**Kick-off: arc welding robot with feeder, torch and slotted table**

Our customers are integrators who build welding cells for pipe shops. They want one package: a six-axis arm, wire feeder, torch and slotted table, which they place inside their own fence. Their standard test job is a 45° branch on a 159 mm pipe, welded round its toe. We plan 800 sets a year.

**Arm**
- Payload 10 kg, its centre up to 100 mm ahead of the tool flange and 80 mm off its axis.
- Reach 1,885 mm from the waist axis to the wrist centre.
- At least 150°/s on the three main axes and 300°/s on the wrist axes; at least 300° of turn at the waist.
- Return to a taught point within ±0.2 mm.
- Mechanical stops on the main axes. The arm must hold its pose when power fails.
- A main-axis motor must come off without parting the arm.

**Table**
- Top at least 800 x 1,000 mm, 700 to 900 mm above the floor, flat within 0.5 mm.
- Carries 200 kg of work.
- Takes the M12 slot nuts to DIN 508, for 14 mm slots, that users own.

**Fits to**
- Floor plate: four M16 on a 310 mm square.
- Tool flange: ISO 9409-1-50-4-M6.
- Our existing cabinet with its 200 V servo amplifier. The power source gives 350 A; none of it may pass through the arm.

The whole set stays under 600 kg. It lives among spatter and grinding dust.

The cost aim is €15,000 a set without the cabinets. We are a foundry with a machine shop. We can't grind gear teeth after hardening, and our furnace takes steel only. Motors, reducers and welding equipment are bought.

The designer's answer:

**What the load asks of each joint**

The worst static case is the arm stretched out level. I split the reach into 150 mm from waist to shoulder axis, 770 mm of upper arm, and a forearm of 960 mm set 100 mm above the elbow: 150 + 770 + √(960² + 100²) = 1,885 mm.

With estimated link masses, the shoulder carries (34 × 0.39 + 35 × 0.80 + 7 × 0.85 + 14 × 1.37 + 4 × 1.75 + 10 × 1.93) kg m × 9.81 ≈ 910 N m. The terms are upper arm, elbow, feeder, forearm, wrist and payload. The elbow carries about 250 N m. At the wrist the payload's lever is √(200² + 80²) = 215 mm, so 98 N gives 21 N m on the roll and bend axes, and 8 N m on the twist axis.

**A serial arm, held from one side**

A portal that covers the same circle would span 3.8 m over the integrator's floor. A jointed arm stands on the given 310 mm square.

A parallel linkage could keep the elbow's motor and reducer on the turret. That takes 14.3 kg off the elbow, or 108 N m off the shoulder, but adds a link and three sealed pivots. The shoulder manages without it, so the cost aim decides for the plain arm. The upper arm stands beside the turret and holds the elbow from one side, so the main bearings inside the bought reducers carry the tilting loads.

**Feeder on the elbow, hose in the open**

With the feeder on the floor, the torch hose would have to follow the whole arm, over 2 m. On the elbow the feeder costs 58 N m at the shoulder, and the hose shrinks to 1,000 mm. It arches freely to the torch.

**Six drives**

| Axis | Motor | Total ratio | Load | Rated |
|---|---|---|---|---|
| Waist | 2.5 kW | 139 | inertia | 850 N m |
| Shoulder | 2.5 kW | 161 | 910 N m | 1,078 N m |
| Elbow | 1 kW | 134 | 250 N m | 410 N m |
| Roll | 0.5 kW | 67.6 | 22 N m | 58 N m |
| Bend | 0.4 kW | 70 | 22 N m | 45 N m |
| Twist | 0.2 kW | 50 | 8 N m | 14 N m |

The roll and bend loads include the wrist's own weight. The shoulder motor holds 910 / 161 = 5.7 N m and gives 8. With the arm out, the waist turns about 140 kg m², and its own rotor and gears add some 40; its peak of 2,400 N m reaches full speed in about 0.2 s.

Waist, elbow and roll use hollow reducers, because the cables pass through them. Their motors stand aside and drive a centre gear. The shoulder has no cable through it, so its motor drives a solid reducer directly.

**Gear teeth that nobody grinds**

The spur gears are 16MnCr5, hobbed and then case-hardened, so their teeth keep the distortion of the quench. Each is cut 0.06 modules thin to leave room for it. That makes 0.24 mm of play in the waist's mesh. The reducer comes after the mesh and divides the play: 0.24 / 87 / 36.75 × 1,885 = 0.14 mm at full reach.

Motors behind the elbow with nested shafts would need hardened bevel gears of our own. Instead the bend motor lies in the forearm's front end, on a bought 1:1 bevel gearbox. A toothed belt on pulleys of 40 and 56 teeth leads to a strain wave set on the axis.

**Iron below, aluminium above**

Base and turret are grey iron, sand-cast and milled. The castings above the shoulder are A356-T6. Grey iron weighs 2.7 times as much, and the shoulder's reserve of 168 N m is gone after 22 kg more at the elbow.

The upper arm is a hollow box with walls mostly 9 mm thick or more. Sand cores form its inside, which a steel die could not release, and 800 a year suits sand patterns. Twelve M12 screws through a steel plate clamp a solid ring in its hub. At 60 kN each and a friction of 0.15 they hold 6.7 kN m, against a peak of 2.69.

The forearm is a tube 96 mm across with 6 mm walls. Stiffness governs: 98 N at the flange bends it about 0.17 mm. A crossed roller bearing rated for 1,800 N m of tilt carries it. The roll reducer's own bearing takes 580 N m, less than the elbow drive's peak of 1,020.

**Keeping 350 A out of the bearings**

A phenolic adapter, 15 mm thick, sits between tool flange and torch sensor. Its screws to the flange end 3.4 mm short of the sensor, and the sensor's screws end inside the laminate, so no metal crosses.

**Cables through turning joints**

The harness climbs through the waist in a loose loop 590 mm long, passes the shoulder in a spatter-proof sleeve and enters the elbow through its hub. Motor cables lose their jackets where they cross waist and elbow, since loose cores twist more easily. At the bend axis the wires lie in a coil on a small drum, so they bend and hardly twist. Two plug pairs behind the elbow let the wrist harness be changed alone.

**A table of twelve rails**

One slotted casting of this size would weigh over 200 kg. Twelve equal rails of about 17 kg can be lifted by hand and need one pattern. They lie at 100 mm pitch with 15 mm gaps, which take the nuts' 14 mm necks. Each rail has three M10 screws, with shims that level it on the welded frame.

The frame is 76.2 x 4.76 mm square tube. With 200 kg in the middle, a bearer sags 0.13 mm over 900 mm and the cross beams 0.03 mm. Tube of 50 x 3 mm would sag 0.7 mm in the bearer alone.

**Building and servicing it**

Assembly runs from the floor up. The turret, with its reducer, is lowered over the waist's cable tube, and nine M12 screws go in from inside the base, which stands on an open trestle. Upper arm, elbow, forearm and wrist follow, then feeder, harness and torch.

The three main motors unscrew from outside with their pinions or input gear; the elbow's guard comes off first. The arm must be propped, because its brakes sit in the motors. Gauge pins through reamed holes set the zero of the first five axes, and engraved lines that of the sixth.

**Check against the brief**

- Payload: met on static torque. The shoulder is tightest, at 910 of 1,078 N m, on estimated masses.
- Reach: met, 1,885 mm.
- Test job: to be tested. The seam's far end takes an estimated 875 mm of the 1,000 mm hose. The wrist bent to its lowest takes 970, so the hose's length must be settled on a built arm.
- Speed: met on gearing, 165, 165 and 175°/s on the main axes and at least 340°/s on the wrist, within every motor's top speed. Lifting the loaded, stretched arm at 165°/s takes 910 N m × 2.88 rad/s = 2.6 kW, a little over the shoulder motor's 2.5 kW, so that case is to be tested. Even the 150°/s asked takes 2.4 kW before the reducer's losses. The motor's short-time curve must show that it can give this, or a larger motor is needed.
- Waist turn: met with the present pads, 340°. That the longer buffers leave the 300° asked must still be checked.
- Repeatability: to be tested. The waist's mesh alone may use 0.14 mm of the 0.4 mm band.
- Stops: fitted on all three main axes, but not met at the waist; strength to be tested. At full speed the waist carries about 750 J into a pad only 5 mm thick. If the pad alone stops it, that means 750 J / 0.005 m = 150 kN; friction under the block's two M12 screws holds 2 × 60 × 0.15 = 18 kN, and the rest would shear its 16 mm dowel. Before release, buffers with a longer stroke must replace the waist's pads and stop the loaded, stretched arm at full speed; their stroke and the blocks' fastening have to be worked out, and may cost part of the 40° of turn beyond the 300° asked. The model still has the 5 mm pads and the blocks' present fastening. The shoulder, its rotor left out, brings 108 kg m² × 2.88² / 2 = 450 J to a 12 mm pad in front, so at least 37 kN, and to a 32 mm buffer behind; both must be sized for it too.
- Holding without power: to be tested. Every axis motor has a spring-applied brake; the shoulder's must hold 5.7 N m.
- Motor change: met, with the arm propped.
- Table: met on size, 940 x 1,185 mm, height, 810 mm, and slot nuts. The 200 kg load is met with 0.16 mm of sag in the frame and about 15 MPa in a bearer, whose steel yields at 235. Flatness is to be tested after shimming.
- Floor plate and tool flange: met, with four 18 mm holes on a 310 mm square, and four M6 on a 50 mm circle round a 63 mm spigot.
- Cabinet: not shown. The motors are for 200 V, but whether its amplifier gives the waist's 31 A peak and reads these encoders must be checked in its data.
- Welding current: to be tested. The adapter parts the torch from the arm, but the feeder stands on a metal bracket and relies on its own insulation.
- Mass: met, 538 kg by estimate.
- Spatter and dust: sleeves, covers and seals are fitted; to be tested.
- Cost: not costed; purchases and our own work must be added up against the €15,000 before release. The plain arm, sand castings, unground gear teeth and repeated rails serve it.

I accept these trade-offs. The hose limits the torch to half a turn each way, though the bare twist axis turns ±450°. The three wrist axes have no hard stops. The aluminium castings must go out for heat treatment. One point I don't accept yet: the lines across the elbow may twist by an estimated 475° a metre, and the gas hose and thin cables bear 500, so their life needs a test. If the twist measured on a built harness is above 500° a metre, their free length must grow.

design.py (build123d, millimetres) builds the pieces and their assembly, and ends with product, the parts list, where each made piece names the folder of its shop programs. Its other words: bodies: what moves as one, the first standing still; joins: how the copies of a body hold; joints: a tree, each at 0 in the pose drawn; couples: gears, screws, belts and cables; cables: drawn only; order: each copy with the way it comes from, and how far; show: about six seconds of the product at work; stands: false if it is held, hung or bolted down; mounted: what a wall, door or bench holds; yearly: how many are made in a year; spec: the ratings, loads, sizes and flows of such a product; drives: what moves each axis; tools: tool points with their payload; harnesses: wires and cables with their ends, holds and runs, cut to length; tolerances: datums, sizes and fits that matter, by piece. Part 1 of 5:

FILE: design.py
"""Six-axis arc welding robot, 10 kg at 1,885 mm, with wire feeder, torch and slotted welding table.

A link's frame has x ahead, y to the robot's left and z up, with the upper arm upright and the forearm level.
A spot on a face is (x, y) across Z, (x, z) across Y and (y, z) across X; its level is the third coordinate.
"""

from collections import namedtuple
from functools import cache
from math import acos, atan2, cos, degrees, dist, pi, radians, sin, sqrt, tan

from build123d import *


Bolts = namedtuple("Bolts", "link way seat spots m length")  # way: where the heads look; seat: the level under them
# Dowels are fixed in that piece and stand out that way; level: their middle; about: the pilot or dowel that locates, so that the last spot takes a diamond pin
Dowels = namedtuple("Dowels", "link way level spots d piece about", defaults=(None,))
Flat = namedtuple("Flat", "name way level box rise")  # an open face, milled down to level from rise above it
Land = namedtuple("Land", "name way level box rise island width")  # a face milled so wide all round an island
Pocket = namedtuple("Pocket", "name way level box depth r")
Seat = namedtuple("Seat", "name way level spot d depth cored fit", defaults=(0, True))  # a fit has a lead-in
Holes = namedtuple("Holes", "name way level spots d depth thread sink ream", defaults=(0, None, False))
Mark = namedtuple("Mark", "name way level line")  # an engraved line
Gear = namedtuple("Gear", "module teeth width")
Belt = namedtuple("Belt", "teeth large small level")  # the teeth of a belt and of its pulleys; level: its middle, along their axes
Turning = namedtuple("Turning", "outside inside cuts sealed", defaults=((), (), False))  # steps (diameter, from, to) along z; sealed: its top end enters a lip seal
Ring = namedtuple("Ring", "bore d width")
Motor = namedtuple("Motor", "side length cap flange pilot nose circle m shaft shoulder seat nut")  # nose: the pilot's length
Reducer = namedtuple("Reducer", "output case spigot start face length bore case_spots case_m sunk output_spots output_m case_pin output_pin")
Panel = namedtuple("Panel", "outline holes flanges windows", defaults=((), (), ()))
Flange = namedtuple("Flange", "a b angle panel radius", defaults=(1,))  # folded up from the edge a to b, its parent on the right; radius: inside, in thicknesses


def polar(r, angle, centre=(0, 0)):
    return centre[0] + r * cos(radians(angle)), centre[1] + r * sin(radians(angle))


def bolt_circle(d, count, start=0, centre=(0, 0)):
    return tuple(polar(d / 2, start + 360 * k / count, centre) for k in range(count))


def grid(us, vs):
    return tuple((u, v) for u in us for v in vs)


def rounded(points, r=0):
    """The corner circles (u, v, radius) of an anticlockwise polygon; a third number on a point is its own radius."""
    circles = []
    for before, here, after in zip([points[-1], *points], points, [*points[1:], points[0]]):
        into, out = ((Vector(q[:2]) - Vector(p[:2])).normalized() for p, q in ((before, here), (here, after)))
        radius = (here[2] if len(here) > 2 else r) * (1 if into.cross(out).Z > 0 else -1)
        centre = Vector(here[:2]) + Vector(-into.Y - out.Y, into.X + out.X) * (radius / (1 + into.dot(out)))
        circles.append((centre.X, centre.Y, radius))
    return circles


def oblong(u0, v0, u1, v1, r=0):
    return rounded([(u0, v0), (u1, v0), (u1, v1), (u0, v1)], r)


def narrowed(circles, by):
    return [(u, v, r - by) for u, v, r in circles]


def tab(width, height, r=4):
    return rounded([(0, 0), (width, 0), (width, height, r), (0, height, r)])


def apart(a, b):
    return a.module * (a.teeth + b.teeth) / 2


def pitch_r(teeth):
    return BELT_PITCH * teeth / (2 * pi)


def span(belt):
    free = BELT_PITCH * (belt.teeth - (belt.large + belt.small) / 2)
    return (free + sqrt(free ** 2 - 8 * pitch_r(belt.large - belt.small) ** 2)) / 4


# ---- Axes
J2_X, J2_Z, ARM, J4_Z, FORE, HAND = 150, 525, 770, 100, 960, 100
POSE = {"J1": -19.5, "J2": 16.5, "J3": -8.5, "J4": 83, "J5": -107, "J6": -110}
TRAVEL = {"J1": (-170, 170), "J2": (-90, 160), "J3": (-70, 200), "J4": (-200, 200), "J5": (-140, 140), "J6": (-450, 450)}

# ---- Shop standards
DRAFT, STOCK, LEAD, PLAY, TIGHT = 1.5, 3, 0.5, 0.04, 0.04
WIDE_PLAY, END_FLOAT = 0.06, 0.3  # on the milled pilots of the reducers; beside a ball bearing that is not preloaded
BACKLASH = 0.06
EDGE_BREAK = 0.3  # on cut edges that a hand meets
SEAL_LEAD, MARK_DEPTH = 2.25, 0.4  # the cone that opens a lip seal is twice as long as it is deep, ISO 6194
PITCH = {3: 0.5, 4: 0.7, 5: 0.8, 6: 1, 8: 1.25, 10: 1.5, 12: 1.75, 16: 2, 23: 1, 25: 1.5, 42: 2}
CLEAR = {3: 3.4, 4: 4.5, 5: 5.5, 6: 6.6, 8: 9, 10: 11, 12: 13.5, 16: 18}
HEAD = {3: (5.5, 2.5), 4: (7, 3), 5: (8.5, 4), 6: (10, 5), 8: (13, 6), 10: (16, 8), 12: (18, 10), 16: (24, 14)}  # ISO 4762
COUNTERBORE = {3: 6.5, 4: 8, 5: 10, 6: 11, 8: 15, 10: 18, 12: 20, 16: 34}
THIN_NUT = {8: (13, 4), 12: (18, 6), 16: (24, 8)}  # ISO 4035
LOCK_NUT = {5: (8, 4.7, 6.2), 6: (10, 5.2, 7)}  # ISO 7040: flats, thread, height
KEY = {10: (3, 1.4), 14: (5, 2.3), 19: (6, 2.8)}  # DIN 6885: width, depth in the hub
DOWEL = {4: 10, 6: 14, 8: 20, 16: 30}  # ISO 2338: lengths
DIAMOND = {4: (3.97, 1.2), 6: (5.96, 1.8), 8: (7.94, 1.8)}  # head and land of diamond pins; they give 0.05, 0.06 and 0.12 each way toward what locates
THIN, SHEET, PLATE, STOUT, THICK = 1.52, 1.9, 3.04, 4.76, 6.35

# ---- Servomotors, each with brake and absolute encoder
BIG_MOTOR = Motor(130, 205, 32, 14, 110, 6, 145, 8, 19, 27, 20, 16)
ELBOW_MOTOR = Motor(90, 185, 30, 10, 80, 5, 100, 6, 14, 27, 16, 12)
ROLL_MOTOR = Motor(60, 125, 22, 8, 50, 5, 70, 5, 10, 18, 14, 8)
BEND_MOTOR = Motor(60, 112, 22, 8, 50, 3, 70, 4, 10, 5, 12, 0)
TWIST_MOTOR = Motor(42, 104, 20, 6, 30, 3, 48, 3, 10, 12, 10, 8)

# ---- Cycloidal reducers; start, face and length count from the output face
WAIST_CASE_SPOTS = tuple(s for k, s in enumerate(bolt_circle(240, 16)) if k not in (3, 11))
SHOULDER_SPOTS = tuple(polar(r, group + turn) for group in (30, 150, 270) for r, turn in ((67, -17), (67, 0), (67, 17), (47, 0)))
WAIST_REDUCER = Reducer(172, 270, 200, 9, 69, 77, 61, WAIST_CASE_SPOTS, 10, 30, bolt_circle(140, 9), 12, polar(120, 67.5), polar(70, 20))
SHOULDER_REDUCER = Reducer(162, 244, 190, 18, 40, 88, 0, bolt_circle(220, 12, 15), 12, 0, SHOULDER_SPOTS, 12, (0, 110), (0, 60))
ELBOW_REDUCER = Reducer(134, 196, 156, 4, 38, 60, 51, bolt_circle(176, 12, 15), 8, 12, bolt_circle(116, 8, 22.5), 8, (0, -88), (0, -58))
INPUT_FLANGE = 13  # a hollow input stands this far out of its reducer
O_RING, GROOVE_WIDTH, GROOVE_DEPTH = 2, 2.6, 1.5  # every cord is squeezed by a quarter
# Grease goes in on the gear side, passes the discs and pins, and leaves the output face by a drilling with its own O-ring and seal bolt
GREASE_WAY, OUTLET_O_RING = 7, 12
WAIST_OUTLET, SHOULDER_OUTLETS, ELBOW_OUTLET = (-16, -68), {12: (0, 0), 8: (60, -32)}, (48, 0)  # the shoulder's by their threads

# ---- Gears, belts, bearings and seals
WAIST_GEAR, WAIST_PINION = Gear(2, 87, 20), Gear(2, 23, 20)
ELBOW_GEAR, ELBOW_PINION = Gear(1.5, 88, 16), Gear(1.5, 24, 16)
ROLL_GEAR, ROLL_PINION = Gear(1.25, 50, 10), Gear(1.25, 37, 14)
BELT_PITCH, BELT_WIDTH, BELT_LAND, BELT_BACK, BELT_TOOTH, TOOTH_SUNK = 3, 9, 0.38, 0.8, 0.85, 0.65  # HTD 3M, from the pitch line
BEND_BELT = Belt(148, 56, 40, 97)
PULLEY_HALF, PULLEY_CHEEK, TAKE_UP = BELT_WIDTH / 2 + 0.5, 1, 1  # a belt is tensioned by sliding its drive, so far each way
RATIO = {"J1": 36.75, "J2": 161, "J3": 36.57, "J4": 50, "J5": 50, "J6": 50}  # of the bought reducers, each the last stage of its axis
WAIST_BEARING, WAIST_SEAL = Ring(75, 95, 10), Ring(60, 80, 8)
ELBOW_BEARING, ELBOW_SEAL = Ring(65, 85, 10), Ring(50, 72, 8)
CARRIER_O_RING, ELBOW_O_RING = WAIST_SEAL.bore + 8, ELBOW_SEAL.bore + 8  # round the collars of the cable tubes
WAIST_BUSH, ELBOW_BUSH = Ring(50, 55, 18), Ring(40, 44, 14)  # the harness slides on them where it enters each tube
ROLL_SEAL, ROLL_TUBE, ROLL_TUBE_SEAL, GROMMET = Ring(85, 100, 6), Ring(28, 32, 111), Ring(32, 47, 7), Ring(16, 28, 14)
SPINDLE_BEARING, OUTER_SHOULDER = Ring(130, 160, 15), 152  # it carries the forearm; the shoulders of its outer ring have this bore
BEND_BEARING, TRUNNION_BEARING, PILOT_BEARING, INPUT_BEARING = Ring(50, 66, 8), Ring(40, 52, 7), Ring(8, 16, 5), Ring(15, 24, 5)
TWIST_BEARING, TWIST_SEAL = Ring(42, 62, 10), Ring(50, 60, 4)
WASHER, ADAPTER_WASHER, PIVOT_WASHER, STOP_WASHER = Ring(5.3, 15, 1), Ring(6.4, 12, 1.6), Ring(8.4, 16, 1.6), Ring(13, 24, 2.5)

# ---- Strain wave reducers of J4 (hollow unit, size 32; levels from its flange's seat) and J5 (cup set, size 25)
UNIT_FLANGE, UNIT_BACK, UNIT_FRONT, UNIT_INPUT, UNIT_OUTPUT = Ring(115, 147, 11), -32.5, 21.5, -39.5, 25
UNIT_BORE, UNIT_SHAFT, UNIT_INPUT_D, UNIT_OUTPUT_D = 36, 44, 54, 97
UNIT_CIRCLE, UNIT_INPUT_CIRCLE, UNIT_OUTPUT_SPOTS = 132, 45, bolt_circle(72, 12)
SPLINE, CUP_BOSS, CUP_DEPTH, SPLINE_CIRCLE, CUP_CIRCLE = Ring(63.5, 85, 10), Ring(20, 40, 5.3), 21.8, 75, bolt_circle(30, 8)
CUP_DOWELS, CUP_SPOTS = CUP_CIRCLE[::4], CUP_CIRCLE[1:4] + CUP_CIRCLE[5:]  # the dowels alone bear twice the peak torque

# ---- Base
FOOT, FOOT_TOP, FOOT_PAD, NOTCH, ANCHORS = 178, 24, 5, 97, grid((-155, 155), (-155, 155))
FOOT_PADS = grid((-150, 150), (-150, 150))
FOOT_PINS = ((-137, -137), (137, 137))  # they put the robot back in its place on the floor plate
DRUM, DRUM_WALL, DECK, DECK_UNDER = 170, 8, 257, 237
BOX_BACK, BOX_HALF, FLARE_R = -193, 124, 36
BOX_TOP, BASE_POCKETS, POCKET_DEPTH = 242, ((5, 161, 76, 197), (-80, 161, -16, 197)), 2.5  # the pockets take the rating plates
WAIST_DRAIN, DRAIN_FACE = (WAIST_OUTLET[0], 243), -164
WAIST_OUT = DECK - 4  # the reducer's carrier stands in a recess
WAIST_TUBE = (DECK_UNDER + 2, 389.5)
SOCKETS, HOOD_HEIGHT = ((60, 168), (60, 72)), 68  # power above, encoders below
SOCKET, SOCKET_FLANGE, SOCKET_WINDOW, SOCKET_SPOTS = (43, 73, 28), 93, (35, 65), grid((-16, 16), (-41.5, 41.5))  # housing size 10 B
BATTERY, BATTERY_SIZE, BATTERY_WELL = (-55, 145), (80, 84, 34), (73, 38)
FEEDER_SOCKET, GAS_UNION, BASE_TIE, EARTH = (-40, 62), (-76, 62), (56, 120), (-16, 194)
PLATE_BACK, LOCK_WASHER = BOX_BACK - THICK, Ring(5.3, 10, 0.6)
ZONE_HOLES = tuple(s for k, s in enumerate(bolt_circle(312, 12)) if k != 6)  # for stops that narrow the waist's range
# Two like blocks, on the base and under the turret, meet through a pad 1.6 degrees beyond each end of J1
STOP_RADIUS, DOG_ANGLE, BLOCK, BLOCK_FOOT, BLOCK_SEAT, BLOCK_SPOTS = 160, 7, (32, 80, 46), 18, 6, grid((0,), (-26, 26))
BLOCK_NOSE, BLOCK_FLANK, BLOCK_DOWEL, WAIST_PAD = 18.6, 4.2, 16, (28, 25, 5)
BLOCK_BOX = (-BLOCK[0] / 2, -BLOCK[1] / 2, BLOCK[0] / 2, BLOCK[1] / 2)

# ---- Turret
DISC, DISC_UNDER, TURRET_TOP, TURRET_SPLIT = 150, WAIST_OUT + WAIST_REDUCER.face, 390, 0
SHOULDER_OUT = 98
RING, RING_BACK, RING_FACE = 138, -18, SHOULDER_OUT - SHOULDER_REDUCER.face
SHOULDER = (J2_X, J2_Z)
WAIST_MOTOR_ANGLE = 249
WAIST_MOTOR = polar(apart(WAIST_GEAR, WAIST_PINION), WAIST_MOTOR_ANGLE)
WAIST_GEAR_Z = WAIST_OUT + WAIST_REDUCER.length + INPUT_FLANGE
HUB_STEP = 4  # between a centre gear's teeth and its bearing
WAIST_BEARING_Z = WAIST_GEAR_Z + WAIST_GEAR.width + HUB_STEP
SEAL_BOSS = WAIST_BEARING.d / 2 + 8.5  # from the axis to its skin
LOOP_X, DECK_EDGE, LOOP_FOLD, SHOULDER_BUFFER = -75, 114, 40, (8, 130)
TURRET_LEDGE, LEDGE_END, CHIN_FACE, CHEEK_HOLE = (-26, 332, 44, 374), 182, 103, (219, 407)
# Mastering: at the zero of each of J1 to J5 a gauge pin passes a reamed hole in both links; J6 has a line on each
WAIST_MASTER = (-13, 158)
TURRET_COVER_Y, TURRET_COVER_TOP = 56, 585

# ---- Upper arm
LOW_HUB, TOP_HUB, SHANK = 118, 98, 66
ARM_INNER, ARM_LEAN, ARM_SPLIT, ARM_OUTER = 102, 2.3, 152, 186
LOW_FACE, TOP_FACE, COVER_LAND, ELBOW_OUT = 187, 190, 190, 130
LOW_PAD, TOP_PAD = [(0, 0, 86), (0, 85, 60)], [(0, ARM, 73)]  # each is faced with a steel plate, which spreads the load of the hub screws
CHANNEL, CHANNEL_FLOOR = (-36, 150, 36, 636), 156
ARM_WALL, CHANNEL_WALL = 9, 10
HUB_RING, HUB_WINDOWS, OUTLET_BOSS = Ring(70, 162, 28), (90, 210), 28  # the shoulder's screws clamp a solid ring, at 60 MPa; the core passes it by two windows at these angles
ARM_PRINTS, PRINT_D, PRINT_RIM, RIM_HEIGHT = (275, 390, 505), 30, 58, 5  # the core's windows in the floor of the channel
SHOULDER_LUG, SHOULDER_LUG_END, SHOULDER_PAD, FORWARD_STOP = (-50, 147, 15, 193), 80, (36, 22, 12), 163  # the pad meets the turret's chin at this angle
CABLE_HOLE, HUB_NOTCH = 70, (106, -27, 126, 5)
ARM_COVER_Z, ARM_COVER_HALF, ARM_COVER_LIP, ARM_COVER_FOLD = (238, 545), 52, 58, 28
ELBOW_DRAIN = (ELBOW_OUTLET[0], ARM + ELBOW_OUTLET[1])
ARM_MASTERS = (SHOULDER_REDUCER.case_pin, (0, ARM + ELBOW_REDUCER.case_pin[1]))  # in line with the dowel holes of the reducers' cases
ELBOW_TUBE = (14.5, ELBOW_OUT + 14)
SADDLE, SADDLE_GAP, SADDLE_SPAN, SADDLE_WIDTH = 30, 56, 78, 16  # its height and width inside, between its screws, and along the harness
LINER_BORE, LINER_LENGTH, LINER_FREE = 19, 22, 35  # the saddle squeezes the liner from this height, and the liner the harness
LINER_COLLAR, STRIP_AT = Ring(LINER_BORE + 3, 27, 10), 38  # a sleeve is tied on the collar; inside the elbow's, the jackets end so far from the saddle
ELBOW_LOOP, SLEEVE_D, SLEEVE_WALL, WRINKLE = ((-15, 246, 664), (-32, 266, 728), (-12, 230, ARM), (0, TOP_FACE - 14, ARM)), 38, 1, 1.2
SADDLE_SPOTS = bolt_circle(SADDLE_SPAN, 2)
BUNDLE = {"base": 22, "waist": 30, "arm": 15, "wrist": 16}  # across the harness
BRACKET_FOOT, TONGUE_WIDTH, TONGUE, HUB_TONGUE, LONG_TONGUE, MOUNT_BRIDGE, MOUNT_HEIGHT = 38, 18, 36, 76, 124, 12, 6
BRACKET_BEND = 1.5
BRACKET_HEEL = (1 + BRACKET_BEND) * STOUT
EAR_REACH, WRIST_SOCKETS, SOCKET_NOSE, SOCKET_TAIL = 66, {16: (3, 24), 12: (-22, 24)}, 14, 16  # the sockets by their threads

# ---- Elbow
CASE = [(40, -2), (90, 58), (90, 146), (43, 200), (-38, 199), (-155, 133), (-155, 36), (-105, 0)]
GEAR_ROOM = [(33, 14), (76, 66), (76, 138), (38, 180), (-34, 180), (-137, 124), (-137, 44), (-99, 14)]
CASE_BACK, CASE_FRONT, CASE_TOP, CASE_SIDE, CASE_UNDER = 40, 188, 196, -152, 2
PAD_FRONT, PAD_SIDE = 112, 74  # the feeder's pad stands out of the case's left slope
GEAR_FLOOR, GEAR_WELL, BACK_WALL, ROOM_FLOOR, UNIT_SEAT, ROLL_HUB = 81, 90, 106, 118, 136, 95
COVER_FRONT, ROLL_OUT, ROLL_GEAR_X = CASE_FRONT + THICK, UNIT_SEAT + UNIT_OUTPUT, UNIT_SEAT + UNIT_INPUT - ROLL_GEAR.width
DRUM_R, DRUM_BACK, DRUM_FACE, LEDGE = 102, 14, ELBOW_OUT - ELBOW_REDUCER.face, 110
ROLL_AXIS = (0, J4_Z)
ROLL_MOTOR_ANGLE, ROLL_NIPPLE, ROLL_OUTLET = 157, (21, 134), (-24, 76)
ROLL_MOTOR_AXIS = polar(apart(ROLL_GEAR, ROLL_PINION), ROLL_MOTOR_ANGLE, ROLL_AXIS)
ELBOW_MOTOR_ANGLE = -74
ELBOW_MOTOR_AXIS = polar(apart(ELBOW_GEAR, ELBOW_PINION), ELBOW_MOTOR_ANGLE)
ELBOW_GEAR_Y = ELBOW_OUT - ELBOW_REDUCER.length - INPUT_FLANGE
ELBOW_BEARING_Y = ELBOW_GEAR_Y - ELBOW_GEAR.width - HUB_STEP
COVER_SPOTS = ((40, 188), (-33, 188), (-90, 159), (-144, 128), (-144, 41), (-100, 8), (-32, 8), (35, 8), (82, 63), (82, 141))
COVER_DOWELS = ((2, 8), (-144, 85))
BUFFER, TALL_BUFFER, BUFFER_SEAT = Ring(11, 28, 26), Ring(11, 36, 32), 10
ELBOW_STOP_RADIUS, BUFFER_ANGLE = 116, 6.5
ELBOW_BUFFER = polar(ELBOW_STOP_RADIUS, BUFFER_ANGLE)
# A lug on the upper arm has a pad on each end. The buffer meets one just beyond each end of J3, and at full speed squeezes it by half, with 11 kN
ELBOW_PAD, PAD_SKEW, STOP_GAP, LUG_END, LUG_WIDTH = (24, 24, 40), 12, 1.5, 100, 28
STOP_ANGLES = (BUFFER_ANGLE + TRAVEL["J3"][1] + STOP_GAP, BUFFER_ANGLE + TRAVEL["J3"][0] - STOP_GAP + 360)
LUG_MIDDLE = sum(STOP_ANGLES) / 2
ELBOW_NIPPLE, ELBOW_VENT, DRUM_HOLE = (-54, 46), (100, 60), (114, 53)  # the vent lets the air out at the first filling
TUBE_BOSS, SPINDLE_FLANGE, SPINDLE_END, SPINDLE_D, SPINDLE_PILOT = 65, (177, 187), 198, 137, 88
SPINDLE_BEARING_X, RETAINER_SEAT = SPINDLE_FLANGE[0] - SPINDLE_BEARING.width, SPINDLE_FLANGE[0] - 0.2  # the outer ring stands 0.1 proud at least, so that the retainer clamps it
RETAINER_D, RETAINER_CIRCLE, RETAINER_EAR, RETAINER_ANGLES = 163, 172, 12, range(45, 316, 30)
RING_CIRCLE, RING_TURN, RING_SPLIT = 118, 25, 70
ACCESS_SPOTS, ROLL_MASTER = bolt_circle(RING_CIRCLE, 6, RING_TURN + 30, ROLL_AXIS), 70  # under the seal ring, which is in halves
HOOD_TOP, HOOD_FRONT, HOOD_RIDGE, HOOD_LAND = 184, 32, -40, DRUM_FACE - 2
GUARD_FRONT, GUARD_UNDER, GUARD_END = 100, -131, -172

# ---- Forearm and wrist
TUBE, TUBE_WALL, FLARE, THROAT, FORK, PRONG = 48, 6, (600, 840), 855, 44, 54
SPINDLE_BORE, SPINDLE_FACE, SPINDLE_DOWELS = 36, 81, bolt_circle(62, 2, 90)
CABLE_FACE, CABLE_COVER_TOP, GEAR_FACE, GEAR_LID_TOP = 58, 84, -65, -109
CABLE_SIDE = [(669, -37, 9), (840, -26, 20), (880, -100, -60), (FORE, 0, 40), (880, 100, -60), (840, 26, 20), (669, 37, 9)]
GEAR_SIDE = rounded([(776, -30), (830, -PRONG), (996, -PRONG), (FORE + PRONG, -36), (FORE + PRONG, 36), (996, PRONG), (830, PRONG), (776, 30)], 14)
WINDOW, MILLED_WINDOW, WINDOW_DEPTH = (670, -30, 849, 30), (668, -32, 839, 32), 28  # the bend drive goes in here; it is milled through the whole wall
LID_GAP = 2  # the gear lid is milled so far clear of pulleys and spline seat
LID_CEILING = -BEND_BELT.level - PULLEY_HALF - PULLEY_CHEEK - LID_GAP
BEVEL_X, BEVEL_BACK, BEVEL_FRONT, BEVEL_FACE, BEVEL_NOSE, BEVEL_SHOULDER = FORE - span(BEND_BELT), -28, 22, -32, 28, 83
BEVEL_SPOTS, MITRE = grid((-5, 11), (-23, 23)), Ring(22, 29, 3.5)
BODY_BACK, BODY_FRONT, BODY, BODY_SEAT = -72, 42, (-42, -56, 42, 42), 38
# Along the bend axis, toward the robot's right: crossed roller bearing, hub, circular spline and cap
BEND_BEARING_AT, SPLINE_AT, STUB_PILOT, SPLINE_SEAT_D = 47, 79, 20, 90
SPLINE_SEAT_AT, CUP_AT, CAP_AT = BEND_BEARING_AT + BEND_BEARING.width, SPLINE_AT - CUP_DEPTH, SPLINE_AT + SPLINE.width
BEND_SPACER_END = BEND_BEARING_AT - 0.2  # the spacer only backs up the bonded inner ring: the hub always seats on the wrist body, and its screws spare the ring
CAP_TOP, PILOT_BEARING_AT, INPUT_BEARING_AT = CAP_AT + 2, 52, CAP_AT + 1 - INPUT_BEARING.width
MOTOR_PLATE, WAVE_D, WAVE_LENGTH, FLANGE_D = 10, 79, 35, 76
WAVE_X = BODY_FRONT + MOTOR_PLATE
FLANGE_X = WAVE_X + WAVE_LENGTH
TOOL_CIRCLE, TOOL_SPIGOT, TOOL_RECESS, TOOL_DEPTH, TOOL_DOWEL = 50, 63, 31.5, 6, 6  # ISO 9409-1-50-4-M6
TRUNNION_BORE, FORK_MOUNT, BEND_MASTER = 17, (905, 0), -40
TRUNNION_GROMMET, GROMMET_AT = Ring(4, TRUNNION_BORE, 10), 38
CABLE_DRUM, DRUM_FLANGE, DRUM_SEAT, EYE, EYE_AT, EYE_ANGLE = Ring(27, 31, 16.5), 58, CABLE_FACE + 3, Ring(5, 8, 5), (17, 0, 12.5), 190
CLIP_LAND, CLIP_LEVEL, CLIP_HOLES = (BODY_BACK - 12, BODY[1] - 12, -48, -30), 38, grid((-59,), (-48, -36.5))  # for the user's cable clip
PLATE_DOWELS, FLANGE_DOWEL = ((36, -34), (-36, 22)), (20, 0)
RELIEF_Z, RELIEF_HALF = 24, 40  # the throat is bevelled so that the tool swings through the whole of J5, and 3 degrees more

# ---- Torch and feeder
ADAPTER, SENSOR_END, FOOT_THICK, PIVOT = Ring(0, 86, 15), 78, 14, (108, 48)
TORCH_TILT, CLAMP_ARM, CLAMP_WIDTH, TORCH_D = 15, 87, 28, 38
NECK, NECK_RADIUS, NECK_BEND, NECK_END, NOZZLE, STICK_OUT = 88, 80, 35, 30, 62, 14
TORCH_BACK, CLAMP_THICK, CLAMP_SLIT = -275, 16, 2
FOOT_DOWELS, CLAMP_DOWELS, TORCH_DOWEL = grid((0,), (-12, 12)), ((9, 0), (11, 215)), (0, -26)  # the clamp's by radius and angle about its screw
TRAY = (-70, -146, 166, 44)
FEED_AXIS, LEAD_PLUG, FEEDER_PORTS = (70, 100), (144, -28), ((-18, 80), (20, 80), (4, 122))  # control, gas, welding current
FEEDER_OUTLET, FEEDER_TILT, FEEDER_SLEEVE = (165, -25, 322), 20, 300
BLAST_HOSE, BLAST_END = (34, 11), 215
HOSE_CREST, HOSE_SWING = (803, 173, 658), -26

# ---- Table: rails 30 thick at 100 pitch with 15 gaps, for DIN 508 nuts M12
TABLE_AT, TABLE_TOP = (115, -615), 810  # the middle of its far edge
RAILS, RAIL_LENGTH, RAIL_PITCH, RAIL_GAP, RAIL_THICK, RAIL_SCREWS = 12, 940, 100, 15, 30, (-355, 0, 355)
RAIL_GROOVE = (15, 25, 4)  # from and to under the top, and its depth
BEAM, BEAM_WALL, LEG_INSET, LEVELLER, STRIP, FOOT_BAR = 76.2, 4.76, 150, 45, (38.1, 12.7), (88.9, 19.05)  # frame
PIPE_D, PIPE_X, PIPE_Y, PIPE_WALL = 159, (-200, 200), -650, 4
BRANCH_D, BRANCH_X, BRANCH_ANGLE, BRANCH_LENGTH = 152.4, 70, 45, 295
STOP, STOP_SLOT, SPACER, CLAMP_POST = (170, 44, 20), 14, 70, 30
ANGLE_STOP = (170, 40, 120, 20)
RAIL_Y = tuple(-RAIL_PITCH * (k + 0.5) for k in range(RAILS))
STOP_SPOTS, ANGLE_SPOT, CLAMP_SPOTS = grid((-175, 175), (-800,)) + grid((-140, 115), (-500,)), (-325, -600), grid((-215, 155), (-200,))
RAIL_SHIM = Ring(10.5, 30, 1)  # picked at each screw, to level the rails on the welded frame


def motor_bolts(link, motor, way, face, centre):
    return Bolts(link, way, face + motor.flange * (1 if way[0] == "+" else -1), bolt_circle(motor.circle, 4, 45, centre), motor.m, {8: 25, 6: 20, 5: 16, 4: 16, 3: 12}[motor.m])


def bracket_spots(bundle, turn, centre=(0, 0)):
    return bolt_circle(16, 2, turn + 90, polar(BUNDLE[bundle] / 2 + BRACKET_HEEL + BRACKET_FOOT, turn, centre))


def shifted(spots, centre):
    return tuple((centre[0] + u, centre[1] + v) for u, v in spots)


def mount_z(motor):
    return -round(0.54 * motor.length)


# ---- Screws of class 12.9, in the frame of their link
BOLTS = {
    "waist carrier": Bolts("base", "-Z", DECK_UNDER, WAIST_REDUCER.output_spots, 12, 35),
    "connector plate": Bolts("base", "-X", PLATE_BACK, grid((-103, 103), (24, 218)), 6, 16),
    "waist stop": Bolts("waist stop", "+Z", BLOCK_SEAT, BLOCK_SPOTS, 12, 25),
    "sockets": Bolts("base", "-X", PLATE_BACK - 4, tuple((y + u, z + v) for y, z in SOCKETS for u, v in SOCKET_SPOTS), 4, 10),
    "battery box": Bolts("base", "-X", PLATE_BACK - 4, grid((BATTERY[0],), (BATTERY[1] - 48, BATTERY[1] + 48)), 4, 10),
    "feeder socket": Bolts("base", "-X", PLATE_BACK - 3, bolt_circle(31, 4, 45, FEEDER_SOCKET), 3, 8),
    "earth": Bolts("base", "+X", BOX_BACK + LOCK_WASHER.width + 0.8, (EARTH,), 5, 8),  # on a ring lug
    "base bracket": Bolts("base", "+X", BOX_BACK + STOUT, bracket_spots("base", 180, BASE_TIE), 5, 10),
    "waist case": Bolts("turret", "-Z", WAIST_OUT + WAIST_REDUCER.start + WAIST_REDUCER.sunk, WAIST_CASE_SPOTS, 10, 45),
    "waist dog": Bolts("waist dog", "+Z", BLOCK_SEAT, BLOCK_SPOTS, 12, 25),
    "waist gear": Bolts("waist input", "+Z", WAIST_GEAR_Z + 8, bolt_circle(WAIST_SEAL.bore + 42, 6, WAIST_MOTOR_ANGLE), 5, 16),
    "waist motor": motor_bolts("turret", BIG_MOTOR, "+Z", TURRET_TOP, WAIST_MOTOR),
    "turret cover": Bolts("turret", "+Z", TURRET_TOP + PLATE, ((-114, 73), (-28, 73)), 6, 12),
    "waist bracket": Bolts("turret", "+Z", TURRET_TOP + STOUT, bracket_spots("waist", 180), 5, 12),
    "loop bracket": Bolts("turret", "+Z", TURRET_TOP + SHEET, grid((LOOP_X - 32, LOOP_X + 32), (98,)), 5, 10),
    "loop lip": Bolts("loop lip", "+Z", SHEET + THIN, SADDLE_SPOTS, 5, 10),
    "shoulder case": Bolts("turret", "+Y", SHOULDER_OUT - SHOULDER_REDUCER.start, shifted(SHOULDER_REDUCER.case_spots, SHOULDER), 12, 40),
    "shoulder motor": motor_bolts("turret", BIG_MOTOR, "-Y", RING_BACK, SHOULDER),
    "shoulder buffer": Bolts("turret", "+Z", TURRET_TOP + BUFFER_SEAT, (SHOULDER_BUFFER,), 10, 25),
    "shoulder hub": Bolts("upper arm", "+Y", LOW_FACE + STOUT, SHOULDER_SPOTS, 12, 110),
    "elbow hub": Bolts("upper arm", "+Y", TOP_FACE + STOUT, shifted(ELBOW_REDUCER.output_spots, (0, ARM)), 8, 80),
    "arm cover": Bolts("upper arm", "+Y", COVER_LAND + SHEET, grid((-44, 44), (256, 525)), 6, 12),
    "lower lip": Bolts("lower lip", "+Z", SHEET, SADDLE_SPOTS, 5, 10),
    "upper lip": Bolts("upper lip", "+Z", SHEET, SADDLE_SPOTS, 5, 10),
    "hub bracket": Bolts("elbow", "-Y", DRUM_BACK - STOUT, bracket_spots("arm", 180), 5, 12),
    "spindle bracket": Bolts("elbow", "-X", TUBE_BOSS - STOUT, bracket_spots("wrist", 90, ROLL_AXIS), 5, 12),
    "elbow case": Bolts("elbow", "+Y", ELBOW_OUT - ELBOW_REDUCER.start - ELBOW_REDUCER.sunk, ELBOW_REDUCER.case_spots, 8, 35),
    "elbow gear": Bolts("elbow input", "-Y", ELBOW_GEAR_Y - 8, bolt_circle(ELBOW_SEAL.bore + 42, 6, ELBOW_MOTOR_ANGLE), 5, 16),
    "elbow motor": motor_bolts("elbow", ELBOW_MOTOR, "-Y", DRUM_BACK, ELBOW_MOTOR_AXIS),
    "elbow buffer": Bolts("elbow", "+Y", DRUM_FACE + BUFFER_SEAT, (ELBOW_BUFFER,), 10, 25),
    "roll motor": motor_bolts("elbow", ROLL_MOTOR, "-X", TUBE_BOSS, ROLL_MOTOR_AXIS),
    "bearing retainer": Bolts("elbow", "+X", SPINDLE_FLANGE[0] + STOUT, tuple(polar(RETAINER_CIRCLE / 2, a, ROLL_AXIS) for a in RETAINER_ANGLES), 5, 16),
    "roll unit": Bolts("elbow", "+X", UNIT_SEAT + UNIT_FLANGE.width, bolt_circle(UNIT_CIRCLE, 12, 15, ROLL_AXIS), 6, 20),
    "roll gear": Bolts("roll input", "-Z", ROLL_GEAR_X, bolt_circle(UNIT_INPUT_CIRCLE, 6), 4, 16),
    "gear cover": Bolts("elbow", "+X", COVER_FRONT, COVER_SPOTS, 5, 16),
    "cover blank": Bolts("elbow", "+X", COVER_FRONT, ((56, 148),), 5, 8),
    "seal ring": Bolts("elbow", "+X", COVER_FRONT + SHEET, bolt_circle(RING_CIRCLE, 6, RING_TURN, ROLL_AXIS), 4, 8),
    "hood": Bolts("elbow", "-Y", CASE_SIDE - PLATE, grid((96,), (128, 160)), 5, 10),
    "hood tab": Bolts("elbow", "+Y", HOOD_LAND + PLATE, ((-73, 99),), 5, 10),
    "guard": Bolts("elbow", "-Z", CASE_UNDER - PLATE, grid((GUARD_FRONT + 18,), (-80, -24)), 5, 10),
    "feeder bracket": Bolts("elbow", "+Z", CASE_TOP + PLATE, grid((66, 118), (-124, 25)), 8, 16),
    "feeder": Bolts("elbow", "+Z", CASE_TOP + PLATE + 6, grid((-30, 20), (-112, 22)), 6, 16),
    "feeder motor": Bolts("feeder", "-Y", -82, bolt_circle(96, 3, 0, FEED_AXIS), 5, 45),
    "bend mount": Bolts("forearm", "+Y", BEND_MOTOR.side / 2 + 2, ((BEVEL_X + BEVEL_BACK + mount_z(BEND_MOTOR), 0),), 4, 8),
    "fork mount": Bolts("forearm", "+Y", CABLE_FACE + 2, (FORK_MOUNT,), 4, 8),
    "twist mount": Bolts("wrist", "-Z", -TWIST_MOTOR.side / 2 - 2, ((BODY_FRONT + mount_z(TWIST_MOTOR), 0),), 4, 8),
    "roll flange": Bolts("forearm", "+X", ROLL_OUT + 5, UNIT_OUTPUT_SPOTS, 5, 12),
    "spindle flange": Bolts("forearm", "+X", SPINDLE_FLANGE[1] - 6, bolt_circle(RING_CIRCLE, 6, 32), 6, 16),
    "spindle": Bolts("forearm", "-X", SPINDLE_END - 9, bolt_circle(62, 6), 8, 25),
    "cable cover": Bolts("forearm", "+Y", CABLE_FACE + 6, grid((671, 739, 836), (-38, 38)), 5, 16),
    "gear lid": Bolts("forearm", "-Y", GEAR_FACE - 8, grid((786,), (-25, 25)) + grid((850, 912), (-45, 45)) + grid((999,), (-39, 39)), 4, 16),
    "bevel box": Bolts("forearm", "-Y", GEAR_FACE - WASHER.width, shifted(BEVEL_SPOTS, (BEVEL_X, 0)), 5, 45),
    "bend motor": motor_bolts("forearm", BEND_MOTOR, "-X", BEVEL_X + BEVEL_BACK, (0, 0)),
    "bend spline": Bolts("forearm", "-Y", -CAP_TOP, bolt_circle(SPLINE_CIRCLE, 12, 0, (FORE, 0)), 4, 45),
    "bend hub": Bolts("wrist", "-Y", -CUP_AT - CUP_BOSS.width, CUP_SPOTS, 5, 35),
    "trunnion": Bolts("wrist", "+Y", CABLE_FACE - 2, bolt_circle(30, 4, 45), 4, 25),  # sunk under the cable coil
    "motor plate": Bolts("wrist", "+X", WAVE_X, grid((-35,), (-48, 34)) + grid((35,), (-48, 34)), 5, 20),
    "twist motor": motor_bolts("wrist", TWIST_MOTOR, "-X", BODY_FRONT, (0, 0)),
    "wave unit": Bolts("wrist", "-X", BODY_FRONT + 5, bolt_circle(70, 6), 4, 12),
    "flange": Bolts("tool", "+X", -TOOL_DEPTH - 4, bolt_circle(22, 6), 4, 12),  # sunk below the recess
    "adapter": Bolts("tool", "+X", 4 + ADAPTER_WASHER.width, bolt_circle(TOOL_CIRCLE, 4, 45), 6, 16),  # their heads stay 3 mm clear of the sensor
    "sensor": Bolts("tool", "+X", ADAPTER.width + 4, bolt_circle(76, 4, 45), 4, 12),
    "torch foot": Bolts("tool", "+X", SENSOR_END + FOOT_THICK - 6, grid((-9, 9), (-4,)), 5, 16),
    "torch pivot": Bolts("tool", "-Y", -CLAMP_THICK / 2 - PIVOT_WASHER.width, (PIVOT,), 8, 30),
    "torch pinch": Bolts("torch", "-Y", -CLAMP_THICK / 2, ((0, 26),), 4, 16),
    "rails": Bolts("table", "+Z", -11, grid(RAIL_SCREWS, RAIL_Y), 10, 30),
    "stops": Bolts("table", "+Z", SPACER + STOP[2] + STOP_WASHER.width, STOP_SPOTS, 12, 120),
    "angle stop": Bolts("table", "+Z", ANGLE_STOP[3] + STOP_WASHER.width, (ANGLE_SPOT,), 12, 45),
    "clamps": Bolts("table", "+Z", 20, CLAMP_SPOTS, 12, 40),
}


# ---- Frames
def unit(way):
    return Vector(*(float(way[0] + "1") * (axis == way[1]) for axis in "XYZ"))


def sign(way):
    return 1 if way[0] == "+" else -1


def point(way, level, spot=(0, 0)):
    where = list(spot)
    where.insert("XYZ".index(way[-1]), level)
    return Vector(*where)


def at(way, level, spot=(0, 0), turn=0):
    """A place whose z looks that way, and whose x points at the angle turn among the face's spots."""
    return Plane(point(way, level, spot), point(way, 0, polar(1, turn)), unit(way)).location


BASE = Rot(0, 0, -90)
TURRET = BASE * Rot(0, 0, POSE["J1"])
UPPER = TURRET * Pos(J2_X, 0, J2_Z) * Rot(0, POSE["J2"], 0)
ELBOW = UPPER * Pos(0, 0, ARM) * Rot(0, -POSE["J3"], 0)
ROLL = ELBOW * Pos(0, 0, J4_Z) * Rot(POSE["J4"], 0, 0)
BEND = ROLL * Pos(FORE, 0, 0) * Rot(0, -POSE["J5"], 0)
TOOL = BEND * Pos(HAND, 0, 0) * Rot(POSE["J6"], 0, 0)
TORCH = TOOL * Pos(PIVOT[0], 0, PIVOT[1]) * Rot(0, TORCH_TILT, 0) * Pos(0, 0, CLAMP_ARM)
NECK_TIP = Pos(NECK, 0, -NECK_RADIUS) * Rot(0, NECK_BEND, 0) * Pos(NECK_END, 0, NECK_RADIUS) * Rot(0, 90, 0)
OUTLET = Pos(FEEDER_OUTLET) * Rot(0, 90 - FEEDER_TILT, 0)
TABLE = Pos(*TABLE_AT, TABLE_TOP)
WAIST_STOP = at("+Z", DECK, polar(STOP_RADIUS, DOG_ANGLE + 180), DOG_ANGLE + 180)  # on the base
WAIST_DOG = at("-Z", DISC_UNDER, polar(STOP_RADIUS, DOG_ANGLE), DOG_ANGLE)  # on the turret


# ---- Sketches and features
def tangents(circles, inset=0):
    """The straight sides of an outline that runs anticlockwise round circles; a negative radius is an inside corner."""
    sides = []
    for (u, v, r), (p, q, s) in zip(circles, [*circles[1:], circles[0]]):
        angle = degrees(atan2(q - v, p - u) - acos((r - s) / dist((u, v), (p, q))))
        sides.append((polar(r - inset, angle, (u, v)), polar(s - inset, angle, (p, q))))
    return sides


def outline(circles, inset=0):
    with BuildSketch() as sketch:
        if len(circles) == 1:
            with Locations(circles[0][:2]):
                Circle(circles[0][2] - inset)
        else:
            sides = tangents(circles, inset)
            with BuildLine():
                for (a, b), (c, _) in zip(sides, [*sides[1:], sides[0]]):
                    Line(a, b)
                    if dist(b, c) > 1e-6:
                        TangentArc(b, c, tangent=Vector(b) - Vector(a))
            make_face()
    return sketch.face()


def across(axis, level):
    return {"X": Plane.YZ.offset(level), "Y": Plane.XZ.offset(-level), "Z": Plane.XY.offset(level)}[axis[-1]]


def slab(axis, start, end, circles, mode=Mode.ADD):
    extrude(across(axis, start) * outline(circles), abs(end - start), dir=point(axis, end - start).normalized(), mode=mode)


def drafted(axis, split, ends, circles, edge=0, draft=DRAFT):
    """A body that is widest at the level split and narrows toward one end or two, whose edges may be rounded."""
    with BuildPart() as body:
        loft([across(axis, level) * outline(circles, abs(level - split) * tan(radians(draft))) for level in sorted((split, *ends))], ruled=True)
        if edge:
            fillet([e for e in body.edges() if any(abs(e.center().dot(point(axis, 1)) - end) < 1e-4 for end in ends)], edge)
    return body.part


def section(profile):
    with BuildSketch(Plane.XZ) as sketch:
        with BuildLine():
            Polyline(*profile, close=True)
        make_face()
    return sketch.sketch


def turned(profile):
    """A solid of revolution about Z through points (radius, z)."""
    with BuildPart() as part:
        revolve(section(profile), Axis.Z)
    return part.part


def contour(steps, inside=False, sealed=False):
    """The points (radius, z) along steps (diameter, from, to), with a lead-in on each outer corner."""
    points, out = [], -1 if inside else 1
    for k, (d, z0, z1) in enumerate(steps):
        rises = (out * (d - steps[j][0]) / 2 if 0 <= j < len(steps) else LEAD for j in (k - 1, k + 1))
        before, after = (rise if rise < 2 * LEAD else LEAD for rise in rises)
        points += [(d / 2 - out * before, z0), (d / 2, z0 + before)] if before > 0 else [(d / 2, z0)]
        points += [(d / 2, z1 - after), (d / 2 - out * after, z1)] if after > 0 else [(d / 2, z1)]
    if sealed:
        points[-2:] = (d / 2, z1 - 2 * SEAL_LEAD), (d / 2 - SEAL_LEAD, z1)
    return [p for p, earlier in zip(points, [points[-1], *points]) if dist(p, earlier) > 1e-6]


def turn(outside, inside=(), sealed=False):
    hollow = contour(inside, True) if inside else [(0, outside[0][1]), (0, outside[-1][2])]
    revolve(section(contour(outside, sealed=sealed) + hollow[::-1]), Axis.Z)


def rod(d, z0, z1, spot=(0, 0), axis="Z", mode=Mode.ADD):
    slab(axis, z0, z1, [(*spot, d / 2)], mode)


def hexagon(flats, z0, z1, mode=Mode.ADD):
    slab("Z", z0, z1, rounded(bolt_circle(flats / cos(pi / 6), 6)), mode)


def drill_size(holes):
    return round(holes.d - PITCH[holes.d] + 0.01, 1) if holes.thread else holes.d


def cutters(feature):
    """The solids that a machined feature takes away."""
    way, level = feature.way, feature.level
    if isinstance(feature, Mark):
        (u, v), (p, q) = feature.line
        with BuildPart() as groove:
            slab("X", 0, dist(*feature.line), rounded([(0, -MARK_DEPTH), (2 * MARK_DEPTH, MARK_DEPTH), (-2 * MARK_DEPTH, MARK_DEPTH)]))
        return [at(way, level, (u, v), degrees(atan2(q - v, p - u))) * groove.part]
    if isinstance(feature, (Flat, Land, Pocket)):
        with BuildPart() as room:
            if isinstance(feature, Pocket):
                slab(way, level, level - sign(way) * feature.depth, oblong(*feature.box, feature.r))
            else:
                slab(way, level, level + sign(way) * feature.rise, oblong(*feature.box))
            if isinstance(feature, Land):
                slab(way, level, level + sign(way) * feature.rise, feature.island, Mode.SUBTRACT)
        return [room.part]
    r, depth = feature.d / 2, feature.depth
    if isinstance(feature, Seat):
        mouth = [(r + LEAD, 0), (r, -LEAD)] if feature.fit else [(r, 0)]
        return [at(way, level, feature.spot) * turned([(0, 0), *mouth, (r, -depth), (0, -depth)])]
    core = drill_size(feature) / 2
    wall = [(feature.sink[0] / 2, 0), (feature.sink[0] / 2, -feature.sink[1]), (r, -feature.sink[1])] if feature.sink else [(r, 0)]
    wall += [(r, -feature.thread), (core, -feature.thread)] if feature.thread else []
    drill = turned([(0, 0), *dict.fromkeys([*wall, (core, -depth)]), (0, -depth - core * tan(radians(20)))])
    return [at(way, level, spot) * drill for spot in feature.spots]


def machine(*features):
    add([solid for feature in features for solid in cutters(feature)], mode=Mode.SUBTRACT)


def clearance(name, top, bottom, sink=None):
    """The holes that a set of screws passes, counterbored from the level top down to their seat."""
    bolts = BOLTS[name]
    counterbore = (sink or COUNTERBORE[bolts.m], abs(top - bolts.seat)) if top != bolts.seat else None
    return Holes(name, bolts.way, top, bolts.spots, CLEAR[bolts.m], abs(top - bottom) + 1, sink=counterbore)


def threaded(name, way, level, spots, m, depth):
    return Holes(name, way, level, spots, m, depth + 2 * PITCH[m], depth)


def tapped(name, level, through=0):
    """The holes that a set of screws goes into, from that level."""
    bolts = BOLTS[name]
    depth = (through or bolts.length - abs(bolts.seat - level)) + 2 * PITCH[bolts.m]
    return Holes(name, bolts.way, level, bolts.spots, bolts.m, depth, depth) if through else threaded(name, bolts.way, level, bolts.spots, bolts.m, depth)


def dowelled(way, level, spots, d):
    """Holes that take half of a dowel each."""
    return Holes("dowels", way, level, spots, d, DOWEL[d] / 2 + 1, ream=True)


def block_dowel(way, level, spot=(0, 0)):
    return Seat("dowel of the stop block", way, level, spot, BLOCK_DOWEL, DOWEL[BLOCK_DOWEL] / 2 + 1)


def block_holes(block, way, depth):
    """The tapped holes and the dowel hole under a stop block."""
    *spots, middle = (tuple((block * Pos(*spot)).position)[:2] for spot in (*BLOCK_SPOTS, (0, 0)))
    return [threaded("stop block", way, block.position.Z, spots, 12, depth), block_dowel(way, block.position.Z, middle)]


def gland(way, level, spot, bore, cored=0):
    """The step in which an O-ring of that bore is squeezed by a flat face."""
    return Seat("O-ring", way, level, spot, bore + 2 * GROOVE_WIDTH, GROOVE_DEPTH, cored, False)


def tip(gear):
    return gear.module * (gear.teeth / 2 + 1)


def cut_teeth(gear):
    """Involute teeth of 20 degrees on a blank, one of them on +x."""
    pitch = gear.module * gear.teeth / 2
    base, root, outer = pitch * cos(radians(20)), pitch - 1.25 * gear.module, tip(gear) + 0.05
    start = max(base, root)

    def flank(r, middle, side):
        roll = acos(min(base / r, 1))
        half = pi / 2 / gear.teeth - BACKLASH * gear.module / 2 / pitch + tan(radians(20)) - radians(20) - tan(roll) + roll
        return polar(r, middle + side * degrees(half))

    step = 360 / gear.teeth
    with BuildPart() as gap:
        with BuildSketch():
            with BuildLine():
                for middle, side in ((0, 1), (step, -1)):
                    ThreePointArc(*(flank(r, middle, side) for r in (start, pitch, outer)))
                    if start > root:
                        Line(flank(root, middle, side), flank(start, middle, side))
                Line(flank(root, 0, 1), flank(root, step, -1))
                Polyline(flank(outer, 0, 1), polar(outer + 1, step / 2), flank(outer, step, -1))
            make_face()
        extrude(amount=gear.width, dir=(0, 0, 1))
    add([Rot(0, 0, k * step) * gap.part for k in range(gear.teeth)], mode=Mode.SUBTRACT, clean=False)


def meshed(gear, spot, turn, mate, mate_spot):
    """The angle at which mate stands in mesh with a gear that stands at turn."""
    line = degrees(atan2(mate_spot[1] - spot[1], mate_spot[0] - spot[0]))
    return line + 180 + (180 - (turn - line) * gear.teeth) / mate.teeth


def edge_frame(flange):
    return Pos(*flange.a) * Rot(0, 0, degrees(atan2(flange.b[1] - flange.a[1], flange.b[0] - flange.a[0])))


def fold_axis(flange, thickness):
    return thickness * (1 + flange.radius if flange.angle > 0 else -flange.radius)


def fold(flange, thickness):
    """Where a flange lies on its parent."""
    axis = fold_axis(flange, thickness)
    return edge_frame(flange) * Pos(0, 0, axis) * Rot(flange.angle, 0, 0) * Pos(0, 0, -axis)


def folded(panel, thickness):
    with BuildPart() as part:
        slab("Z", 0, thickness, panel.outline)
        for window in (*panel.windows, *([(u, v, d / 2)] for u, v, d in panel.holes)):
            slab("Z", 0, thickness, window, Mode.SUBTRACT)
        for flange in panel.flanges:
            length, axis = dist(flange.a, flange.b), fold_axis(flange, thickness)
            edge = edge_frame(flange) * section([(0, 0), (length, 0), (length, thickness), (0, thickness)])
            revolve(edge, Axis((0, 0, axis), (flange.angle, 0, 0)).located(edge_frame(flange)), abs(flange.angle))
            add(fold(flange, thickness) * folded(flange.panel, thickness))
    return part.part

def punched(spots, m):
    return tuple((u, v, CLEAR[m]) for u, v in spots)


# ---- Castings: the outside as cast, the rooms that cores leave, and what is machined
def cast_piece(outside, rooms, features):
    with BuildPart() as part:
        add(outside)
        for room in rooms:
            add(room, mode=Mode.SUBTRACT)
        machine(*features)
    return part.part


BASE_PLAN = [(0, 0, DRUM + 3), (-142, BOX_HALF + 64, -60), (BOX_BACK + 2, BOX_HALF - 6, 10), (BOX_BACK + 2, 6 - BOX_HALF, 10), (-142, -BOX_HALF - 64, -60)]


def drum_r(z):
    return DRUM + 3 - (z - FOOT_PAD) * tan(radians(1.1))


def base_outside():
    flare = [(FOOT_TOP - 2 + FLARE_R * (1 - cos(radians(a))), FLARE_R * (sin(radians(a)) - 1)) for a in (15, 30, 45, 60, 75, 90)]
    with BuildPart() as part:  # the drum runs back into the connector box, and both flare into the foot
        levels = [(FOOT_PAD, flare[0][1]), *flare, (DECK + STOCK, 0)]
        loft([across("Z", z) * outline(BASE_PLAN, inset + (z - FOOT_PAD) * tan(radians(1.1))) for z, inset in levels], ruled=True)
        reach = [(FOOT - 1, 1 - FOOT), (FOOT - 1, FOOT - 1), (30 - FOOT, FOOT - 1), (BOX_BACK - 7.9, BOX_HALF), (BOX_BACK - 7.9, -BOX_HALF), (30 - FOOT, 1 - FOOT)]
        add(drafted("Z", FOOT_PAD, (DECK + 9,), rounded(reach, 8), draft=1.1), mode=Mode.INTERSECT)
        slab("X", BOX_BACK, BOX_BACK - 20, oblong(-FOOT, -10, FOOT, DECK + 10), Mode.SUBTRACT)  # the core leaves the connector face flat
        with BuildPart(mode=Mode.SUBTRACT):  # the box ends below the round deck and the seat of the stop block
            slab("Z", BOX_TOP, DECK + 9, oblong(BOX_BACK - 10, -FOOT, -DRUM / 2, FOOT))
            add(drafted("Z", BOX_TOP, (DECK + 9,), [(0, 0, drum_r(BOX_TOP) + 1)], draft=1.1), mode=Mode.SUBTRACT)
            add(WAIST_STOP * drafted("Z", BOX_TOP - DECK, (9,), narrowed(oblong(*BLOCK_BOX, 3), -3), draft=3), mode=Mode.SUBTRACT)
        add(drafted("Z", FOOT_PAD, (FOOT_TOP,), oblong(-FOOT, -FOOT, FOOT, FOOT, 14), 4))
        for x, y in FOOT_PADS:
            add(drafted("Z", FOOT_PAD, (-STOCK,), oblong(x - 27, y - 27, x + 27, y + 27, 14), draft=3))
        for x, y in grid((-NOTCH, NOTCH), (-FOOT - 3, FOOT + 3)):  # notches for the machining clamps
            add(drafted("Z", FOOT_TOP + 16, (0,), oblong(x - 20, y - 10, x + 20, y + 10, 5)), mode=Mode.SUBTRACT)
        with BuildPart(mode=Mode.SUBTRACT):
            for box in BASE_POCKETS:
                slab("Y", BOX_HALF, FOOT, oblong(*box, 4))
            add(drafted("Z", FOOT_PAD, (DECK,), [(0, 0, drum_r(FOOT_PAD) - POCKET_DEPTH)], draft=1.1), mode=Mode.SUBTRACT)
    return part.part


def base_rooms():
    plan = [*BASE_PLAN[:2], (BOX_BACK + 30, BOX_HALF - 22, 26), (BOX_BACK + 30, 22 - BOX_HALF, 26), BASE_PLAN[4]]
    with BuildPart() as room:
        add(drafted("Z", FOOT_PAD, (-30, DECK_UNDER - STOCK), narrowed(plan, DRUM_WALL), 10, 1.1))
        add(drafted("Z", DECK_UNDER, (WAIST_DRAIN[1] - 13,), [(*WAIST_OUTLET, 10), (WAIST_DRAIN[0], -DRUM, 10)], 3, 5), mode=Mode.SUBTRACT)  # rib under the grease outlet
        add(drafted("Z", 200, (DECK + 25,), [(0, 0, 27)]))
        slab("X", BOX_BACK - 30, BOX_BACK + 30, oblong(-94, 36, 94, 204, 8))
    return [room.part]


BASE_CUTS = [
    *(Flat("foot pads", "-Z", 0, (x - 40, -FOOT, x + 40, FOOT), 4) for x in (-162, 162)),
    Seat("face for the cable bush", "-Z", DECK_UNDER - 5, (0, 0), 76, 5, 50, False),
    clearance("waist carrier", DECK_UNDER - 8, WAIST_OUT),
    Flat("deck", "+Z", DECK, (BOX_BACK - 6, -DRUM, DRUM, DRUM), 4),
    Seat("carrier recess", "+Z", DECK, (0, 0), WAIST_REDUCER.output + WIDE_PLAY, DECK - WAIST_OUT, 48),
    gland("+Z", WAIST_OUT, (0, 0), CARRIER_O_RING, 48),
    Seat("tube collar", "+Z", WAIST_OUT, (0, 0), CARRIER_O_RING, 3, 48, False),
    Seat("tube seat", "+Z", WAIST_OUT - 3, (0, 0), WAIST_SEAL.bore, 15, 48),
    gland("+Z", WAIST_OUT, WAIST_OUTLET, OUTLET_O_RING),
    Holes("grease way", "+Z", WAIST_OUT, (WAIST_OUTLET,), CLEAR[8], WAIST_OUT - WAIST_DRAIN[1] + 2),
    Holes("grease outlet", "-Y", -DRUM, (WAIST_DRAIN,), 12, DRUM + WAIST_OUTLET[1] - 2, 22, (COUNTERBORE[12], DRUM + DRAIN_FACE)),
    Holes("anchors", "-Z", 0, ANCHORS, CLEAR[16], FOOT_TOP - 1),
    Holes("anchor faces", "+Z", FOOT_TOP + 14, ANCHORS, CLEAR[16], 16, sink=(COUNTERBORE[16], 16)),
    dowelled("+Z", WAIST_OUT, (WAIST_REDUCER.output_pin,), 8),
    Holes("locating holes", "-Z", 0, FOOT_PINS, 12, 14, ream=True),
    Holes("mastering hole", "+Z", DECK, (WAIST_MASTER,), 8, 12, ream=True),
    threaded("zone stops", "+Z", DECK, ZONE_HOLES, 10, 17),
    *block_holes(WAIST_STOP, "+Z", 28),
    tapped("connector plate", BOX_BACK),
]


def make_base():
    return cast_piece(base_outside(), base_rooms(), BASE_CUTS)


def turret_outside():
    under, top = DISC_UNDER - STOCK, TURRET_TOP + STOCK
    with BuildPart() as part:
        with BuildSketch(Plane.XZ) as disc:
            Polygon((0, under - 3), (DISC, under - 3), (DISC, 356), (100, 376), (0, 380), align=None)
            fillet(disc.vertices().sort_by_distance((DISC, 356))[0], 8)
        revolve(axis=Axis.Z)
        add(drafted("Y", TURRET_SPLIT, (-DISC - 1, DISC + 1), oblong(-200, under - 2.9, 200, top, 10), draft=1.1), mode=Mode.INTERSECT)
        upright = [(*SHOULDER, RING), (62, under + 9, 10), (168, under + 9, 10)]
        add(drafted("Y", TURRET_SPLIT, (RING_BACK - STOCK, RING_FACE + STOCK), upright, 7))
        cheek = [(60, under + 17, 16), (160, under + 17, 16), (196, 380, 16), (60, 380, 16)]
        chin = [(60, under + 14, 10), (90, under + 14, 10), (88, 362, 10), (60, 362, 10)]
        loft([across("Y", TURRET_SPLIT) * outline(cheek), across("Y", 62) * outline(cheek, 1), across("Y", CHIN_FACE) * outline(chin)], ruled=True)
        face = SHOULDER_LUG[2] + SHOULDER_PAD[2] - ARM_SPLIT * tan(radians(DRAFT))
        anvil = [polar(along_arm, 90 - FORWARD_STOP, polar(face, -FORWARD_STOP, SHOULDER)) for along_arm in (SHOULDER_LUG[3] + 4, SHOULDER_LUG[1] - 4)]
        add(drafted("Y", TURRET_SPLIT, (CHIN_FACE,), rounded([*anvil, (140, anvil[1][1]), (140, anvil[0][1])], 5)))  # the arm's forward stop
        add(drafted("Y", TURRET_SPLIT, (-170, DECK_EDGE), oblong(-128, 348, 30, top + 4, 10), 4, 1.1))  # deck for motor, cover and saddle
        add(drafted("Y", TURRET_SPLIT, (-SEAL_BOSS, SEAL_BOSS), oblong(0, 350, SEAL_BOSS, top + 3, 9), 4, 1.1))  # closes the seats of the gear bearing and the tube seal all round
        add(drafted("Y", TURRET_SPLIT, (LEDGE_END,), oblong(*TURRET_LEDGE, 10), 4))
        x, y = SHOULDER_BUFFER
        add(drafted("Y", TURRET_SPLIT, (y + 20,), oblong(x - 21, 350, x + 21, top + 3, 9), 4, 1.1))
        loft([across("Y", y + 16) * outline(oblong(x - 11, 356, x + 11, TURRET_TOP - 1, 4)), across("Y", LEDGE_END - 5) * outline(oblong(x - 10, 358, x + 10, 368, 4))])  # rib
    return part.part


def turret_rooms():
    gears = drafted("Z", DISC_UNDER - 20, (WAIST_BEARING_Z - 5,), [(0, 0, 89)], 5) + drafted("Z", DISC_UNDER, (TURRET_TOP - 12,), [(0, 0, 37)], 5)
    pinion = drafted("Z", DISC_UNDER + 16, (TURRET_TOP - 12,), [(*WAIST_MOTOR, 23)], 4)
    shoulder = drafted("Y", RING_FACE + 25, (12,), [(*SHOULDER, 92)], 5) + drafted("Y", RING_FACE, (RING_BACK - 25,), [(*SHOULDER, 52)])
    foot = drafted("Y", 16, (2, 28), rounded([(104, 354), (172, 354), (214, 440), (150, 460), (70, 440), (66, 398), (104, 392)], 9), 4)
    lobes = [drafted("Z", 354, (347.5, 361), [(0, 0, 40), end], 4) for end in ((-80, 72, 22), (-84, -66, 22), (86, 58, 18))]
    return [gears + [pinion, *lobes], shoulder + foot]


def hub_seats(way, level, bearing, seal, through):
    """A centre gear's bearing, and behind it the seal that runs on the cable tube."""
    floor = level - sign(way) * bearing.width
    return [
        Seat("centre gear bearing", way, level + sign(way) * 2, (0, 0), bearing.d - TIGHT / 2, bearing.width + 2, seal.bore),
        Seat("relief", way, floor, (0, 0), bearing.d - 7, 1, seal.bore, False),
        Seat("tube seal", way, floor - sign(way), (0, 0), seal.d, seal.width),
        Seat("cable way", way, floor - sign(way) * (1 + seal.width), (0, 0), seal.bore + 6, through, 0, False),
    ]


def motor_seats(way, level, spot, motor, pinion, depth):
    """The O-ring and the pilot of a motor, and the room for its pinion down to that depth."""
    floor = motor.nose + 1
    return [gland(way, level, spot, motor.pilot), Seat("motor pilot", way, level - sign(way) * GROOVE_DEPTH, spot, motor.pilot, floor - GROOVE_DEPTH),
            Seat("pinion room", way, level - sign(way) * floor, spot, pinion, depth - floor, 0, False)]


WAIST_NIPPLE, SHOULDER_NIPPLE, EYE_BOLT = (-68, 36), polar(82, 0, SHOULDER), (J2_X, (RING_BACK + RING_FACE) / 2)
